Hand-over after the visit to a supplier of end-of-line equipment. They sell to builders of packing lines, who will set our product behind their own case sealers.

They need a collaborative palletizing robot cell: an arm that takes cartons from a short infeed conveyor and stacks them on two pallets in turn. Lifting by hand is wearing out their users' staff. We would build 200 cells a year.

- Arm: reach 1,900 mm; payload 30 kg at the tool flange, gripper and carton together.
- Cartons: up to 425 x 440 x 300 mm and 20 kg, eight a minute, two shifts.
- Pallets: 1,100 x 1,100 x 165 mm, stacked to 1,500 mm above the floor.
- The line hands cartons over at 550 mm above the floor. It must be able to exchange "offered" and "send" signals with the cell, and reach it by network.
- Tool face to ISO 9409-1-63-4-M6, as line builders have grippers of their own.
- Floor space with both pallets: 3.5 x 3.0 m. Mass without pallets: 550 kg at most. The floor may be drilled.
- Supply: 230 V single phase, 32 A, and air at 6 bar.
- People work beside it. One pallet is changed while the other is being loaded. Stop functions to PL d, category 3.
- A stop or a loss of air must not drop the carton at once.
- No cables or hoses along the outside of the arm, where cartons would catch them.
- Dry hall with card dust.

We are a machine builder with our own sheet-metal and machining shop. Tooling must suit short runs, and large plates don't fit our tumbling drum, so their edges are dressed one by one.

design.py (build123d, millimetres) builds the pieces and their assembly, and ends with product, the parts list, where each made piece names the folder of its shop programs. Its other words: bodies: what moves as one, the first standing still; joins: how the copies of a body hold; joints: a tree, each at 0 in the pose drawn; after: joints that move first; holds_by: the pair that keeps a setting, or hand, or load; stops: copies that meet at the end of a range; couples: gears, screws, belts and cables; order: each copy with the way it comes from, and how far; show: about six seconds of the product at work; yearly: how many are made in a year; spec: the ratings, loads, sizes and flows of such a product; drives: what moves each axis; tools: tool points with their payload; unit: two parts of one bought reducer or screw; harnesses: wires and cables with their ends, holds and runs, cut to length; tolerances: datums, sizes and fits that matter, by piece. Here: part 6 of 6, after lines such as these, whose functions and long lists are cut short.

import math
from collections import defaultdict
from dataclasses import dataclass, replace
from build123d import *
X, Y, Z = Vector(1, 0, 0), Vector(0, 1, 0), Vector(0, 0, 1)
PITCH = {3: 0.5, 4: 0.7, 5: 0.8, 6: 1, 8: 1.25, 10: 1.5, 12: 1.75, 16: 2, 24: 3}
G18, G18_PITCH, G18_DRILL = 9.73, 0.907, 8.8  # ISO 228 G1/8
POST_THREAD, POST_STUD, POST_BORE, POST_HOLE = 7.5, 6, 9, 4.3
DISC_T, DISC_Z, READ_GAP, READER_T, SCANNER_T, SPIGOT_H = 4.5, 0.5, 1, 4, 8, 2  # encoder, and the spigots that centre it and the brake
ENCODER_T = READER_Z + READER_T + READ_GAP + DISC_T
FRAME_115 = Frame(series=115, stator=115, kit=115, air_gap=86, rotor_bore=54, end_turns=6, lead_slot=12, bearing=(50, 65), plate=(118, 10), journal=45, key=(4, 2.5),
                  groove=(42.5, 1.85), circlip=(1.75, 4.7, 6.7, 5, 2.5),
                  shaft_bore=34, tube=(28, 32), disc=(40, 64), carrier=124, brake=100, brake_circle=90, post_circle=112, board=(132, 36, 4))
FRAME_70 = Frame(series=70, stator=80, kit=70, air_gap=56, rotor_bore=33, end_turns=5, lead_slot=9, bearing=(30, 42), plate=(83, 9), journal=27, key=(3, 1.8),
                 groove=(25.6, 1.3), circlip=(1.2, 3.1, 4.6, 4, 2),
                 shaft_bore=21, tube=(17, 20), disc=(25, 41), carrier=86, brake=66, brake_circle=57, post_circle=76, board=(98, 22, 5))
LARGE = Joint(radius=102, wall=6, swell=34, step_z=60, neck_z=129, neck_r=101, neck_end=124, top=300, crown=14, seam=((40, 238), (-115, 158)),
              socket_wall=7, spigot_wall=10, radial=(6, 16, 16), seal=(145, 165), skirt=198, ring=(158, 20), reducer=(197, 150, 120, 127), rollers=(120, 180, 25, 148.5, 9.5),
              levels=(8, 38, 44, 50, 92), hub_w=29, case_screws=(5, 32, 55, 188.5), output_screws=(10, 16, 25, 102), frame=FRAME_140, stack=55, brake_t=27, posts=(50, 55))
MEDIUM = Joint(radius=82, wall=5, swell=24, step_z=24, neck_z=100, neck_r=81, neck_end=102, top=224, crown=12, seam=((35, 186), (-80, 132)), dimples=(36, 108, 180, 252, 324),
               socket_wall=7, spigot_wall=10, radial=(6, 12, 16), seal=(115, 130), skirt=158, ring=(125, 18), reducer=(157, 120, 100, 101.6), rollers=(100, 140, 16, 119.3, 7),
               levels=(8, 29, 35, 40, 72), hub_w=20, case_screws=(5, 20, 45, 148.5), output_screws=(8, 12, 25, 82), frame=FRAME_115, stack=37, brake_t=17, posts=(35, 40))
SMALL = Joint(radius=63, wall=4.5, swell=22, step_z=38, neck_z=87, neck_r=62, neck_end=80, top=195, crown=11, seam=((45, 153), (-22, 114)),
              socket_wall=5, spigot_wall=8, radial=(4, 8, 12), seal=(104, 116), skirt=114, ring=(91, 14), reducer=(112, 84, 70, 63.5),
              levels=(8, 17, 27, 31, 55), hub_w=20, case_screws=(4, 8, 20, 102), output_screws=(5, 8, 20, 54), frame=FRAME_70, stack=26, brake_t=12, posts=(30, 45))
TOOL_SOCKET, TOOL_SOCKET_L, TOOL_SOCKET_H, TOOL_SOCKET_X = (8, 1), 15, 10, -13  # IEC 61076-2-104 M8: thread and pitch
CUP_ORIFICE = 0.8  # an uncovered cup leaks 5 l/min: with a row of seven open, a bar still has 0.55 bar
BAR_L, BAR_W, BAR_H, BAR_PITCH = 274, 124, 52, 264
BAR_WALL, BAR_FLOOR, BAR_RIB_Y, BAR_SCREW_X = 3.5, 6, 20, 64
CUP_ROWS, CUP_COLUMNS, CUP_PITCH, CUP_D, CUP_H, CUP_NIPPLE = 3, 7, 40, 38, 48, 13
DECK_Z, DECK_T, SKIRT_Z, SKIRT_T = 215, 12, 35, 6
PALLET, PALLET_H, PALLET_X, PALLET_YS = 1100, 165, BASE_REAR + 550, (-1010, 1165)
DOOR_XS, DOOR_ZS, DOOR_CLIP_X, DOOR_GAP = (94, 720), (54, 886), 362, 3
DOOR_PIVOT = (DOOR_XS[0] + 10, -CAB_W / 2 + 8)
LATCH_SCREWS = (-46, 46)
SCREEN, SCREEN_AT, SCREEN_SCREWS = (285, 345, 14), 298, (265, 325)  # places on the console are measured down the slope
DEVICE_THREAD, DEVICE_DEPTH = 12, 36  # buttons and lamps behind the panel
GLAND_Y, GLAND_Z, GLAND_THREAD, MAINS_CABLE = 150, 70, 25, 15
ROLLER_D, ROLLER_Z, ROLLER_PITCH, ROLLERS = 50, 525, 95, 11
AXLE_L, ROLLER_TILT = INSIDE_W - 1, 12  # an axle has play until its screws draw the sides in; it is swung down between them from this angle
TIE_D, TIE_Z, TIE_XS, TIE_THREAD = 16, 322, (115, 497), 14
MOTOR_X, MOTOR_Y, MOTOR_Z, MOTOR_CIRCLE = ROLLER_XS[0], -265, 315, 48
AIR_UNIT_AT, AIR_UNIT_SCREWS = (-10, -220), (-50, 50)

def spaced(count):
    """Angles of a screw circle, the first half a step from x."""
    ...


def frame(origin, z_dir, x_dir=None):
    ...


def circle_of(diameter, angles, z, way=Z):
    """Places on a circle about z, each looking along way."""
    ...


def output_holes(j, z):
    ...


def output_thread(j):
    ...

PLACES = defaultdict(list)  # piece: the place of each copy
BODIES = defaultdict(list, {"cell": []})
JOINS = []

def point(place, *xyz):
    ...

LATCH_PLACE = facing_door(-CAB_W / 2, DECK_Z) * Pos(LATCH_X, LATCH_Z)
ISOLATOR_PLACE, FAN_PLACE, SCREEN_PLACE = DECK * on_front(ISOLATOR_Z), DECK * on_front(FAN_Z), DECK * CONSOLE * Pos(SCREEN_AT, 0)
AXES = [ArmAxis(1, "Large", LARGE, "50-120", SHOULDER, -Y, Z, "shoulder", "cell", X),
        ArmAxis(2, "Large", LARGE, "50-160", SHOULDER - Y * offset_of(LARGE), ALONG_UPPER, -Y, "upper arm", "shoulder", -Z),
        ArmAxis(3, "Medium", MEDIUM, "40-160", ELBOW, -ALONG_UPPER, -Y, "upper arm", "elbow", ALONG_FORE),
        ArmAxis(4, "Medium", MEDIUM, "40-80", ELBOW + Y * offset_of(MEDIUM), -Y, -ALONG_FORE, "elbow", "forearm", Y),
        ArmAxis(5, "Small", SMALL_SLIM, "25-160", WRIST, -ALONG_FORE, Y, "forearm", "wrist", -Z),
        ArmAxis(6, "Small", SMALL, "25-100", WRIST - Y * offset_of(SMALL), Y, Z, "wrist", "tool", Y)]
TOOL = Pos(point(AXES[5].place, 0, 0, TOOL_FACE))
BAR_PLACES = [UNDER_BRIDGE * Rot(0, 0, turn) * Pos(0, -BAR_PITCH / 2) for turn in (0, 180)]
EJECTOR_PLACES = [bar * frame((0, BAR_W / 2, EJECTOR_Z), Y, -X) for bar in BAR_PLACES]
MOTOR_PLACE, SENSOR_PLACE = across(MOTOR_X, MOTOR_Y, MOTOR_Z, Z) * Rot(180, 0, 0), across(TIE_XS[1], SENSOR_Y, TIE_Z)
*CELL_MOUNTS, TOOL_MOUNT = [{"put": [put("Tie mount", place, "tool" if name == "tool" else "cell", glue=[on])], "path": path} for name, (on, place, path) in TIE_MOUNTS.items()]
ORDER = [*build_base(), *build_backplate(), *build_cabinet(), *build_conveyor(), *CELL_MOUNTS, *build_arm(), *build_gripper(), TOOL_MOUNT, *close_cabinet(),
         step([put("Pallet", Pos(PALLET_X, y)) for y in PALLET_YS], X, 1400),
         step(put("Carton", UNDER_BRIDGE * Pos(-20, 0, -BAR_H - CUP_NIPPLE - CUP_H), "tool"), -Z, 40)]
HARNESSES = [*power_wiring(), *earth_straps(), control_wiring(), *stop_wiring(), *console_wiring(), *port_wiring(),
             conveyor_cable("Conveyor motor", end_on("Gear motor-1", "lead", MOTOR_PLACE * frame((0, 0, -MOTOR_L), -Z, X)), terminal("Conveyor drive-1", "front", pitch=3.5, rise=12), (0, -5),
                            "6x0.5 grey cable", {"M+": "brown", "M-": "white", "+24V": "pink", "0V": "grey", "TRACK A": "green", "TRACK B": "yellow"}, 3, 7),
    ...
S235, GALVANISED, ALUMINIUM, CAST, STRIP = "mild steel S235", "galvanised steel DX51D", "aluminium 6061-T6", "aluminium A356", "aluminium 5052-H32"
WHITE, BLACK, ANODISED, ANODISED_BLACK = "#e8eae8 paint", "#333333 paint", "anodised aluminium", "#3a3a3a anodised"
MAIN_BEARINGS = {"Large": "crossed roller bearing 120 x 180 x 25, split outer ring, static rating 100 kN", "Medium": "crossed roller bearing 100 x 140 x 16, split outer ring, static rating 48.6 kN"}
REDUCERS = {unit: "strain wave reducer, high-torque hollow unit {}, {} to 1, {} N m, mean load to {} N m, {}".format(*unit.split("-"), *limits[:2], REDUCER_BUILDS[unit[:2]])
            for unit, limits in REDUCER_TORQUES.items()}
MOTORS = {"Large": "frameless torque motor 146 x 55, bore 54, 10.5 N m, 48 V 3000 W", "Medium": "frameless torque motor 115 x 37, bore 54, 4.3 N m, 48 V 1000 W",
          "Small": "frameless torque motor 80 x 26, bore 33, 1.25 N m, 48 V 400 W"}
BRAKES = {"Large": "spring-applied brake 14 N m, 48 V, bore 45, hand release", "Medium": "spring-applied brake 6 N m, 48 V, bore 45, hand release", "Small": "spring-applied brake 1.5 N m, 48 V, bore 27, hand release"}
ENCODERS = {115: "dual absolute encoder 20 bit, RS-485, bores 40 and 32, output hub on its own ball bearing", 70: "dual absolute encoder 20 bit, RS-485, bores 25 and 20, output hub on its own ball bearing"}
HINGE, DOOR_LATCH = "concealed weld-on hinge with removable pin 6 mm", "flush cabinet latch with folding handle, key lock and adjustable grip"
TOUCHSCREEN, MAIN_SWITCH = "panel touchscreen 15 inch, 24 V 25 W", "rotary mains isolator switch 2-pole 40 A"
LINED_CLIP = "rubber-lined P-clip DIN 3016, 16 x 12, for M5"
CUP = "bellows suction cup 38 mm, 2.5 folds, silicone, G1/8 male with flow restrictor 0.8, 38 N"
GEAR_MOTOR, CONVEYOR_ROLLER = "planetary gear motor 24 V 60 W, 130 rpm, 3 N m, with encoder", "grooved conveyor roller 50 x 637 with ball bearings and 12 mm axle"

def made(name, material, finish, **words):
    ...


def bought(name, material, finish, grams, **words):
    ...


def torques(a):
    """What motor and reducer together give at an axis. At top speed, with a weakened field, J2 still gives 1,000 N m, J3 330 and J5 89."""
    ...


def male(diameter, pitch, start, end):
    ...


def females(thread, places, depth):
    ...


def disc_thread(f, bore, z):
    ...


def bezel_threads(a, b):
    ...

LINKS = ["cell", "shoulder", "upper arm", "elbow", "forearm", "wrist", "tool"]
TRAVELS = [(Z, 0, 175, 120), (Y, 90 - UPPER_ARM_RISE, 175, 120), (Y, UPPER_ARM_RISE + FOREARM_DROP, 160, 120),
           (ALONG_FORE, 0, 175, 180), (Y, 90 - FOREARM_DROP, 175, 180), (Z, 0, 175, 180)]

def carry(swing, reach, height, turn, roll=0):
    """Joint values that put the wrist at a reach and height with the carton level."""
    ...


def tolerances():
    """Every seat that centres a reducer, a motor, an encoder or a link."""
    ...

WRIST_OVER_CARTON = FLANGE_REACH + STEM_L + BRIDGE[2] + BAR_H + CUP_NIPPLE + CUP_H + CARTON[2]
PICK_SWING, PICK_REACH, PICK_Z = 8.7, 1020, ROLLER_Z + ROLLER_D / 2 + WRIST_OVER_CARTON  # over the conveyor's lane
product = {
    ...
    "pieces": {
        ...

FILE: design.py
        "Door": made("Door", S235, WHITE),
        "Door rib": made("Door rib", S235, WHITE),
        "Door stop": made("Door stop", S235, WHITE),
        "Door jamb": made("Door jamb", S235, WHITE),
        "Door seal": bought("self-adhesive hollow EPDM foam door seal, D section 18 x 23, 2550 long", "foam", "black rubber", 150),
        "Panel jamb": made("Panel jamb", S235, WHITE),
        "Vent panel": made("Vent panel", S235, WHITE),
        "Panel hook": made("Panel hook", S235, WHITE),
        "Hinge pin": bought(HINGE, "steel", "white paint", 100),
        "Hinge socket": bought(HINGE, "steel", "white paint", 50),
        "Latch": bought(DOOR_LATCH, "zinc", "black paint", 120, threads=females(4, [frame((0, dz, 0), -Z) for dz in LATCH_SCREWS], 6)),
        "Latch tongue": bought(DOOR_LATCH, "steel", "zinc steel", 32),
        "Touchscreen": bought(TOUCHSCREEN, "aluminium", "white paint", 3200, threads=bezel_threads(*SCREEN_SCREWS)),
        "Touchscreen glass": bought(TOUCHSCREEN, "glass", "#17608c plastic", 440),
        "Isolator": bought(MAIN_SWITCH, "PA6", "light grey plastic", 210),
        "Isolator handle": bought(MAIN_SWITCH, "PA6", "red plastic", 18),
        "Filter fan": bought("filter fan 24 V 6 W, 120 mm, louvred grille 160", "ABS", "white plastic", 420),
        "Push button": bought("panel push button 16 mm, momentary, 24 V", "stainless steel", "stainless steel", 18, threads=[male(16, 1, 0, -DEVICE_THREAD)]),
        "Black push button": bought("panel push button 16 mm, momentary, 24 V, black", "aluminium", ANODISED_BLACK, 12, threads=[male(16, 1, 0, -DEVICE_THREAD)]),
        "Emergency stop": bought("emergency stop button 22 mm, head 30, twist release, 2 NC", "PA6", "red plastic", 45, threads=[male(22, 1, 0, -DEVICE_THREAD)]),
        "Pallet lamp": bought("LED dome signal lamp 24 V 1 W, 22 mm", "PC", "white plastic", 35, threads=[male(22, 1, 0, -DEVICE_THREAD)]),
        "Status lamp": bought("LED indicator lamp 24 V 0.5 W, 16 mm, flat", "PC", "light grey plastic", 9, threads=[male(16, 1, 0, -DEVICE_THREAD)]),
        "Cable gland": bought("cable gland M25 x 1.5", "PA6", "black plastic", 18, threads=[male(GLAND_THREAD, 1.5, 0, -DEVICE_THREAD)]),
        "Guard socket": bought("circular connector M12 A, 8 pins, panel socket with cable", "brass", "nickel", 25, threads=[male(16, 1, 0, -DEVICE_THREAD)]),
        "Line socket": bought("circular connector M12 A, 4 pins, panel socket with cable", "brass", "nickel", 25, threads=[male(16, 1, 0, -DEVICE_THREAD)]),
        "Network socket": bought("circular connector M12 D, 4 pins, panel socket with cable", "brass", "nickel", 25, threads=[male(16, 1, 0, -DEVICE_THREAD)]),
        "Panel nut M16": bought("panel nut M16 x 1", "brass", "nickel", 5, threads=[{**male(16, 1, 0, 4), "male": False}]),
        "Panel nut M22": bought("panel nut M22 x 1", "brass", "nickel", 5, threads=[{**male(22, 1, 0, 4), "male": False}]),
        "Panel nut M25": bought("panel nut M25 x 1.5", "brass", "nickel", 10, threads=[{**male(25, 1.5, 0, 4), "male": False}]),
        "Arm foot": made("Arm foot", CAST, BLACK),
        "Port plug": bought("rubber blanking plug 72 x 26", "rubber", "black rubber", 18),
        "Cable hanger": made("Cable hanger", GALVANISED, "zinc steel"),
        "P-clip band": bought(LINED_CLIP, "steel", "zinc steel", 7),
        "P-clip liner": bought(LINED_CLIP, "rubber EPDM", "black rubber", 1.6),
        "Hose union": bought("push-in straight rotary union with ball bearing for 8 mm hose", "brass", "nickel", 28),
        "Large housing": made("Large housing", CAST, WHITE),
        "Large cap": made("Large cap", "PC-ABS", "#2e2e2e plastic"),
        "Large band": made("Large band", STRIP, WHITE, flexible=True),
        "Large motor carrier": made("Large motor carrier", ALUMINIUM, "aluminium"),
        "Large rotor shaft": made("Large rotor shaft", "steel C45", "blackened steel"),
        "Large cable tube": made("Large cable tube", "stainless steel 304", "stainless steel"),
        "Large output flange": made("Large output flange", "aluminium 7075-T6", ANODISED),
        "Large bearing cup": made("Large bearing cup", "aluminium 7075-T6", ANODISED),
        "Large main bearing inner ring": bought(MAIN_BEARINGS["Large"], "bearing steel", "bright steel", 1110),
        "Large main bearing outer ring": bought(MAIN_BEARINGS["Large"], "bearing steel", "bright steel", 1510),
        "Large main bearing inner shim": bought("shim ring 120 x 133, from a set of 0.8 to 1.2 in steps of 0.02", "spring steel", "bright steel", 20),
        "Large main bearing outer shim": bought("shim ring 162 x 180, from a set of 0.8 to 1.2 in steps of 0.02", "spring steel", "bright steel", 38),
        "Reducer 50-120 case": bought(REDUCERS["50-120"], "alloy steel", "grey steel", 2600),
        "Reducer 50-120 output": bought(REDUCERS["50-120"], "alloy steel", "bright steel", 2400, threads=females(LARGE.output_screws[0], output_holes(LARGE, LARGE.out_z), output_thread(LARGE))),
        "Reducer 50-120 wave generator": bought(REDUCERS["50-120"], "alloy steel", "bright steel", 950),
        "Reducer 50-160 case": bought(REDUCERS["50-160"], "alloy steel", "grey steel", 2600),
        "Reducer 50-160 output": bought(REDUCERS["50-160"], "alloy steel", "bright steel", 2400, threads=females(LARGE.output_screws[0], output_holes(LARGE, LARGE.out_z), output_thread(LARGE))),
        "Reducer 50-160 wave generator": bought(REDUCERS["50-160"], "alloy steel", "bright steel", 950),
        "Large stator": bought(MOTORS["Large"], "electrical steel and copper", "copper", 2800),
        "Large rotor magnets": bought(MOTORS["Large"], "steel and NdFeB", "nickel", 1450),
        "Large brake": bought(BRAKES["Large"], "steel", "blackened steel", 900),
        "Large brake disc": bought(BRAKES["Large"], "steel", "grey steel", 100),
        "Large lip seal": bought("radial shaft seal 145 x 165 x 7 NBR", "rubber NBR", "black rubber", 30),
        "Large cap gasket": bought("self-adhesive EPDM foam sealing strip 3.5 x 3, 740 long", "foam", "black rubber", 1),
        "Medium housing": made("Medium housing", CAST, WHITE),
        "Medium cap": made("Medium cap", "PC-ABS", "#2e2e2e plastic"),
        "Medium band": made("Medium band", STRIP, WHITE, flexible=True),
        "Medium motor carrier": made("Medium motor carrier", ALUMINIUM, "aluminium"),
        "Medium rotor shaft": made("Medium rotor shaft", "steel C45", "blackened steel"),
        "Medium cable tube": made("Medium cable tube", "stainless steel 304", "stainless steel"),
        "Medium output flange": made("Medium output flange", "aluminium 7075-T6", ANODISED),
        "Medium bearing cup": made("Medium bearing cup", "aluminium 7075-T6", ANODISED),
        "Medium main bearing inner ring": bought(MAIN_BEARINGS["Medium"], "bearing steel", "bright steel", 400),
        "Medium main bearing outer ring": bought(MAIN_BEARINGS["Medium"], "bearing steel", "bright steel", 430),
        "Medium main bearing inner shim": bought("shim ring 100 x 110, from a set of 0.8 to 1.2 in steps of 0.02", "spring steel", "bright steel", 13),
        "Medium main bearing outer shim": bought("shim ring 127 x 140, from a set of 0.8 to 1.2 in steps of 0.02", "spring steel", "bright steel", 21),
        "Reducer 40-160 case": bought(REDUCERS["40-160"], "alloy steel", "grey steel", 1400),
        "Reducer 40-160 output": bought(REDUCERS["40-160"], "alloy steel", "bright steel", 1200, threads=females(MEDIUM.output_screws[0], output_holes(MEDIUM, MEDIUM.out_z), output_thread(MEDIUM))),
        "Reducer 40-160 wave generator": bought(REDUCERS["40-160"], "alloy steel", "bright steel", 560),
        "Reducer 40-80 case": bought(REDUCERS["40-80"], "alloy steel", "grey steel", 1400),
        "Reducer 40-80 output": bought(REDUCERS["40-80"], "alloy steel", "bright steel", 1200, threads=females(MEDIUM.output_screws[0], output_holes(MEDIUM, MEDIUM.out_z), output_thread(MEDIUM))),
        "Reducer 40-80 wave generator": bought(REDUCERS["40-80"], "alloy steel", "bright steel", 560),
        "Medium stator": bought(MOTORS["Medium"], "electrical steel and copper", "copper", 1280),
        "Medium rotor magnets": bought(MOTORS["Medium"], "steel and NdFeB", "nickel", 700),
        "Medium brake": bought(BRAKES["Medium"], "steel", "blackened steel", 560),
        "Medium brake disc": bought(BRAKES["Medium"], "steel", "grey steel", 100),
        "Medium lip seal": bought("radial shaft seal 115 x 130 x 7 NBR", "rubber NBR", "black rubber", 20),
        "Medium cap gasket": bought("self-adhesive EPDM foam sealing strip 3.5 x 3, 590 long", "foam", "black rubber", 1),
        "Small housing": made("Small housing", CAST, WHITE),
        "Wrist pitch housing": made("Wrist pitch housing", CAST, WHITE),
        "Slim band": made("Slim band", STRIP, WHITE, flexible=True),
        "Small cap": made("Small cap", "PC-ABS", "#2e2e2e plastic"),
        "Small band": made("Small band", STRIP, WHITE, flexible=True),
        "Small motor carrier": made("Small motor carrier", ALUMINIUM, "aluminium"),
        "Small rotor shaft": made("Small rotor shaft", "steel C45", "blackened steel"),
        "Small cable tube": made("Small cable tube", "stainless steel 304", "stainless steel"),
        "Small output flange": made("Small output flange", "aluminium 7075-T6", ANODISED),
        "Reducer 25-160 case": bought(REDUCERS["25-160"], "alloy steel", "grey steel", 720),
        "Reducer 25-160 output": bought(REDUCERS["25-160"], "bearing steel", "bright steel", 620, threads=females(SMALL.output_screws[0], output_holes(SMALL, SMALL.out_z), output_thread(SMALL))),
        "Reducer 25-160 wave generator": bought(REDUCERS["25-160"], "alloy steel", "bright steel", 200),
        "Reducer 25-100 case": bought(REDUCERS["25-100"], "alloy steel", "grey steel", 720),
        "Reducer 25-100 output": bought(REDUCERS["25-100"], "bearing steel", "bright steel", 620, threads=females(SMALL.output_screws[0], output_holes(SMALL, SMALL.out_z), output_thread(SMALL))),
        "Reducer 25-100 wave generator": bought(REDUCERS["25-100"], "alloy steel", "bright steel", 200),
        "Small stator": bought(MOTORS["Small"], "electrical steel and copper", "copper", 500),
        "Small rotor magnets": bought(MOTORS["Small"], "steel and NdFeB", "nickel", 295),
        "Small brake": bought(BRAKES["Small"], "steel", "blackened steel", 170),
        "Small brake disc": bought(BRAKES["Small"], "steel", "grey steel", 40),
        "Small lip seal": bought("radial shaft seal 104 x 116 x 7 NBR", "rubber NBR", "black rubber", 14),
        "Small cap gasket": bought("self-adhesive EPDM foam sealing strip 3.5 x 3, 470 long", "foam", "black rubber", 1),
        "Bearing plate 140": made("Bearing plate 140", ALUMINIUM, "aluminium"),
        "Driver board 140": made("Driver board 140", "FR4", "green"),
        "Bearing plate 115": made("Bearing plate 115", ALUMINIUM, "aluminium"),
        "Driver board 115": made("Driver board 115", "FR4", "green"),
        "Rotor bearing 115 inner ring": bought("ball bearing 6810-2RS 50 x 65 x 7", "bearing steel", "bright steel", 26),
        "Rotor bearing 115 outer ring": bought("ball bearing 6810-2RS 50 x 65 x 7", "bearing steel", "bright steel", 26),
        "Encoder 115 scanner": bought(ENCODERS[115], "aluminium", "green", 50),
        "Encoder 115 rotor disc": bought(ENCODERS[115], "aluminium", "aluminium", 18, threads=disc_thread(FRAME_115, FRAME_115.disc[0], DISC_Z)),
        "Encoder 115 output disc": bought(ENCODERS[115], "aluminium", "aluminium", 24, threads=disc_thread(FRAME_115, FRAME_115.tube[1], ENCODER_T - DISC_T)),
        "Bearing shim 115": bought("shim ring 60 x 65, from a set of 0.8 to 1.2 in steps of 0.02", "spring steel", "bright steel", 4),
        "Rotor collar 115": made("Rotor collar 115", "steel C45", "bright steel"),
        "Circlip 45": bought("circlip DIN 471 45 x 1.75", "spring steel", "blackened steel", 7.5),
        "V-ring 115": bought("V-ring seal VA-32 NBR", "rubber NBR", "black rubber", 2),
        "Key 4": bought("parallel key DIN 6885 A 4 x 4 x 10", "steel", "bright steel", 1.1),
        "Bearing plate 70": made("Bearing plate 70", ALUMINIUM, "aluminium"),
        "Driver board 70": made("Driver board 70", "FR4", "green"),
        "Rotor bearing 70 inner ring": bought("ball bearing 6806-2RS 30 x 42 x 7", "bearing steel", "bright steel", 12),
        "Rotor bearing 70 outer ring": bought("ball bearing 6806-2RS 30 x 42 x 7", "bearing steel", "bright steel", 12),
        "Encoder 70 scanner": bought(ENCODERS[70], "aluminium", "green", 25),
        "Encoder 70 rotor disc": bought(ENCODERS[70], "aluminium", "aluminium", 9, threads=disc_thread(FRAME_70, FRAME_70.disc[0], DISC_Z)),
        "Encoder 70 output disc": bought(ENCODERS[70], "aluminium", "aluminium", 12, threads=disc_thread(FRAME_70, FRAME_70.tube[1], ENCODER_T - DISC_T)),
        "Bearing shim 70": bought("shim ring 37 x 42, from a set of 0.8 to 1.2 in steps of 0.02", "spring steel", "bright steel", 2.3),
        "Rotor collar 70": made("Rotor collar 70", "steel C45", "bright steel"),
        "Circlip 27": bought("circlip DIN 471 27 x 1.2", "spring steel", "blackened steel", 2.1),
        "V-ring 70": bought("V-ring seal VA-20 NBR", "rubber NBR", "black rubber", 0.8),
        "Key 3": bought("parallel key DIN 6885 A 3 x 3 x 10", "steel", "bright steel", 0.65),
        "Heat bridge": made("Heat bridge", "aluminium 6063-T6", "aluminium"),
        "Gap pad": bought("self-adhesive thermal gap pad 29 x 46 x 2.5, insulating, 5 W/mK", "silicone rubber", "grey rubber", 8),
        "Upper arm": made("Upper arm", CAST, WHITE),
        "Forearm": made("Forearm", CAST, WHITE),
        "Tool flange": made("Tool flange", "aluminium 7075-T6", ANODISED_BLACK),
        "Gripper stem": made("Gripper stem", ALUMINIUM, ANODISED),
        "Gripper bridge": made("Gripper bridge", ALUMINIUM, ANODISED_BLACK),
        "Suction bar": made("Suction bar", "aluminium 6063-T6", ANODISED),
        "Bar end plate": made("Bar end plate", ALUMINIUM, ANODISED_BLACK),
        "Bar gasket": made("Bar gasket", "rubber NBR", "black rubber"),
        "Suction cup nipple": bought(CUP, "aluminium", "aluminium", 7, threads=[male(G18, G18_PITCH, 0, BAR_FLOOR)]),
        "Suction cup": bought(CUP, "silicone rubber", "#1f5fe0 plastic", 10),
        "Ejector": bought("compact vacuum ejector 100 l/min with 12 V valves for suction (normally open) and blow-off, non-return valve and vacuum switch", "PA6", "black plastic", 110),
        "O-ring": {"bought": "ORING 12x2"},
        "Air fitting": bought("rotary push-in fitting G1/8 for 6 mm hose", "brass", "nickel", 10, threads=[male(G18, G18_PITCH, 0, -5.5)]),
        "Air tee": bought("push-in branch tee G1/8 for 6 mm hose", "brass", "nickel", 18, threads=[male(G18, G18_PITCH, 0, 5.5)]),
        "Hose elbow": bought("push-in swivel elbow union for 8 mm hose", "POM", "black plastic", 7),
        "Reducing elbow": bought("push-in swivel elbow union for 8 and 6 mm hose", "POM", "black plastic", 7),
        "Thin hose elbow": bought("push-in swivel elbow union for 6 mm hose", "POM", "black plastic", 6),
        "Elbow clip": bought("twin clip for a 7 mm standoff and a 14 mm fitting", "PA6", "white plastic", 1),
        "Tool socket": bought("circular connector M8 A, 6 pins, panel, front mount, with leads", "brass", "nickel", 9, threads=[male(*TOOL_SOCKET, 0, -TOOL_SOCKET_L)]),
        "Dowel pin": {"bought": "ISO2338 6x16"},
        "Joint dowel": {"bought": "ISO2338 6x12"},
        "Conveyor near side": made("Conveyor near side", S235, WHITE),
        "Conveyor far side": made("Conveyor far side", S235, WHITE),

        "Conveyor leg": made("Conveyor leg", S235, WHITE),
        "Leg plate": made("Leg plate", S235, WHITE),
        "Conveyor stay": made("Conveyor stay", S235, WHITE),
        "Cross member": made("Cross member", S235, WHITE),
        "Motor bracket": made("Motor bracket", S235, WHITE),
        "Belt guard": made("Belt guard", S235, WHITE),
        "Guard lid": made("Guard lid", S235, WHITE),
        "Pulley cover": made("Pulley cover", S235, WHITE),
        "Guide rail": made("Guide rail", S235, WHITE),
        "Guide web": made("Guide web", S235, WHITE),
        "Infeed plate": made("Infeed plate", S235, WHITE),
        "Guide rod": made("Guide rod", S235, "zinc steel"),
        "Guide clamp": bought("flanged shaft support SHF16 with its clamp screw", "aluminium", "aluminium", 35),
        "Tie rod": made("Tie rod", S235, "zinc steel"),
        "Conveyor tray": made("Conveyor tray", GALVANISED, "zinc steel"),
        "Drive pulley": made("Drive pulley", ALUMINIUM, "aluminium"),
        "Gear motor": bought(GEAR_MOTOR, "steel", "black paint", 1500, threads=females(4, circle_of(MOTOR_CIRCLE, spaced(4), 0), 8)),
        "Gear motor shaft": bought(GEAR_MOTOR, "steel", "bright steel", 30),
        "Roller": bought(CONVEYOR_ROLLER, "steel", "chrome", 1200),
        "Roller axle": bought(CONVEYOR_ROLLER, "steel", "zinc steel", 570, threads=females(6, [frame(way * AXLE_L / 2, way) for way in (Z, -Z)], TIE_THREAD)),
        "Drive belt": bought("PU round belt 5 x 500", "TPU", "green plastic", 12),
        "Roller belt": bought("PU round belt 5 x 300", "TPU", "green plastic", 7),
        "Carton sensor": bought("photoelectric sensor 24 V PNP, diffuse, with clamp for a 16 mm rod", "aluminium", "light grey paint", 160, threads=females(5, [frame((20, 0, 0), X)], 12)),
        "Air unit": bought("air filter regulator G1/4, 10 bar, with shut-off valve and pressure switch", "aluminium", "light grey paint", 700, threads=females(4, [Pos(x, 0) for x in AIR_UNIT_SCREWS], 8)),
        "Pallet": bought("plastic pallet ISO 6780 1100 x 1100", "HDPE", "#404040 plastic", 14000, prop=True),
        "Carton": bought("filled carton 425 x 440 x 300", "card", "#c9ab7c paint", 2000, prop=True),
        "Standoff M4x30": bought("hexagon standoff M4 x 30, male and female", "steel", "zinc steel", 10, threads=[male(4, PITCH[4], 0, -POST_STUD), *females(4, [Pos(0, 0, 30)], POST_BORE)]),
        "Standoff M4x35": bought("hexagon standoff M4 x 35, male and female", "steel", "zinc steel", 11, threads=[male(4, PITCH[4], 0, -POST_STUD), *females(4, [Pos(0, 0, 35)], POST_BORE)]),
        "Standoff M4x40": bought("hexagon standoff M4 x 40, male and female", "steel", "zinc steel", 13, threads=[male(4, PITCH[4], 0, -POST_STUD), *females(4, [Pos(0, 0, 40)], POST_BORE)]),
        "Standoff M4x45": bought("hexagon standoff M4 x 45, male and female", "steel", "zinc steel", 14, threads=[male(4, PITCH[4], 0, -POST_STUD), *females(4, [Pos(0, 0, 45)], POST_BORE)]),
        "Standoff M4x50": bought("hexagon standoff M4 x 50, male and female", "steel", "zinc steel", 16, threads=[male(4, PITCH[4], 0, -POST_STUD), *females(4, [Pos(0, 0, 50)], POST_BORE)]),
        "Standoff M4x55": bought("hexagon standoff M4 x 55, male and female", "steel", "zinc steel", 18, threads=[male(4, PITCH[4], 0, -POST_STUD), *females(4, [Pos(0, 0, 55)], POST_BORE)]),
        "Standoff M4x70": bought("hexagon standoff M4 x 70, male and female", "steel", "zinc steel", 23, threads=[male(4, PITCH[4], 0, -POST_STUD), *females(4, [Pos(0, 0, 70)], POST_BORE)]),
        "Nut M16": {"bought": "ISO4035 M16"},
        "Nut M4": {"bought": "ISO4032 M4"},
        "Lock nut": {"bought": "ISO7040 M5"},
        "Clinch nut": {"bought": "CLINCH M4"},
        "Clinch stud": {"bought": "STUD M5x18"},
        "Cap screw M4x20": {"bought": "ISO4762 M4x20", "finish": "blackened steel"},
        "Cap screw M4x25": {"bought": "ISO4762 M4x25", "finish": "blackened steel"},
        "Cap screw M4x30": {"bought": "ISO4762 M4x30", "finish": "blackened steel"},
        "Cap screw M4x40": {"bought": "ISO4762 M4x40", "finish": "blackened steel"},
        "Cap screw M5x12": {"bought": "ISO4762 M5x12", "finish": "blackened steel"},
        "Cap screw M5x20": {"bought": "ISO4762 M5x20", "finish": "blackened steel"},
        "Cap screw M5x45": {"bought": "ISO4762 M5x45", "finish": "blackened steel"},
        "Cap screw M5x55": {"bought": "ISO4762 M5x55", "finish": "blackened steel"},
        "Cap screw M6x12": {"bought": "ISO4762 M6x12", "finish": "zinc steel"},
        "Cap screw M6x16": {"bought": "ISO4762 M6x16", "finish": "blackened steel"},
        "Cap screw M6x20": {"bought": "ISO4762 M6x20", "finish": "blackened steel"},
        "Cap screw M8x25": {"bought": "ISO4762 M8x25", "finish": "blackened steel"},
        "Cap screw M10x25": {"bought": "ISO4762 M10x25", "finish": "blackened steel"},
        "Cap screw M12x35": {"bought": "ISO4762 M12x35", "finish": "blackened steel"},
        "Button screw M4x6": {"bought": "ISO7380 M4x6", "finish": "zinc steel"},
        "Button screw M4x8": {"bought": "ISO7380 M4x8", "finish": "zinc steel"},
        "Button screw M4x20": {"bought": "ISO7380 M4x20", "finish": "zinc steel"},
        "Countersunk screw M4x12": {"bought": "ISO10642 M4x12", "finish": "blackened steel"},
        "Countersunk screw M6x16": {"bought": "ISO10642 M6x16", "finish": "blackened steel"},
        "Set screw M3x6": {"bought": "ISO4026 M3x6", "finish": "blackened steel"},
        "Set screw M5x8": {"bought": "ISO4026 M5x8", "finish": "blackened steel"},
    },
    "bodies": dict(BODIES),
    "joins": JOINS,
    "joints": [
        *[{"name": a.name, "type": "hinge", "on": on, "moves": moves, "at": a.place.position, "axis": axis, "range": [middle - half, middle + half]}
          for a, on, moves, (axis, middle, half, _) in zip(AXES, LINKS, LINKS[1:], TRAVELS)],
        *[{"name": f"{a.name} rotor", "type": "hinge", "on": a.case_body, "moves": f"{a.name} rotor", "at": a.centre, "axis": axis} for a, (axis, *_) in zip(AXES, TRAVELS)],
        {"name": "door", "type": "hinge", "on": "cell", "moves": "door", "at": [*DOOR_PIVOT, DECK_Z + DOOR_ZS[0]], "axis": -Z, "range": [0, 116], "after": {"latch": 90}},
        {"name": "latch", "type": "hinge", "on": "door", "moves": "latch", "at": LATCH_PLACE.position, "axis": Y, "range": [0, 90], "holds_by": ["Latch-1", "Latch tongue-1"]},
        {"name": "isolator", "type": "hinge", "on": "cell", "moves": "isolator", "at": ISOLATOR_PLACE.position, "axis": X, "range": [0, 90], "holds_by": ["Isolator-1", "Isolator handle-1"]},
        {"name": "conveyor", "type": "hinge", "on": "cell", "moves": "pulley", "at": MOTOR_PLACE.position, "axis": Y},
        *[{"name": f"roller {k + 1}", "type": "hinge", "on": "cell", "moves": f"roller {k + 1}", "at": place.position, "axis": Y} for k, place in enumerate(PLACES["Roller"])],
    ],
    "stops": [{"joint": "door", "at": 0, "between": ["Door-1", "Door stop-1"]}],
    "couples": [
        *[{"follows": f"{a.name} rotor", "drive": a.name, "ratio": a.ratio * (1 if a.case_body == moves else -1),
           "between": [a.reducer("wave generator"), a.reducer("output")], "unit": True} for a, moves in zip(AXES, LINKS[1:])],
        {"follows": "roller 1", "drive": "conveyor", "between": ["Roller-1", "Drive pulley-1"], "belt": "Drive belt-1"},
        *[{"follows": f"roller {k + 1}", "drive": f"roller {k}", "between": [f"Roller-{k + 1}", f"Roller-{k}"], "belt": f"Roller belt-{k}"} for k in range(1, ROLLERS)],
    ],
    "drives": [
        *[{"joint": a.name, "by": [a.copy("stator"), a.copy("rotor magnets")], **torques(a), "speed": speed, "brake": True}
          for a, (*_, speed) in zip(AXES, TRAVELS)],
        {"joint": "conveyor", "by": ["Gear motor-1", "Gear motor shaft-1"], "rated": 3, "peak": 6, "speed": 780},
    ],
    "tools": [{"on": "Tool flange-1", "at": TOOL.position, "payload_kg": 30}],  # gripper, carton and its contents together
    "harnesses": HARNESSES,
    "order": ORDER,
    "show": [
        {"move": {**carry(-PICK_SWING, PICK_REACH, PICK_Z + 130, PICK_SWING), "conveyor": 360}, "seconds": 0.4},
        {"move": carry(-PICK_SWING, PICK_REACH, PICK_Z + 3, PICK_SWING), "seconds": 0.5},
        {"move": carry(-PICK_SWING, PICK_REACH, 1700, PICK_SWING), "seconds": 0.7},
        {"move": carry(90, 950, 1500, -90), "seconds": 1.2},
        {"move": carry(90, 950, PALLET_H + WRIST_OVER_CARTON + 3, -90), "seconds": 1},
        {"move": carry(90, 1200, 1700, -90), "seconds": 1},
        {"move": carry(0, 1450, 1900, 0, roll=20), "seconds": 1},
        {"move": carry(-90, 1200, 1700, 90), "seconds": 1},
        {"move": carry(-90, 1200, PALLET_H + WRIST_OVER_CARTON + 3, 90), "seconds": 1.2},
    ],
    "tolerances": tolerances(),
    "spec": {"grams": 475000, "volts": 230, "watts": 6700,
             "flows": [{"of": "air", "bar": 0.6, "in": point(bar, 0, 0, -BAR_H - CUP_NIPPLE), "out": point(ejector, 0, -12, 10), "bore": CUP_ORIFICE} for bar, ejector in zip(BAR_PLACES, EJECTOR_PLACES)]},
}
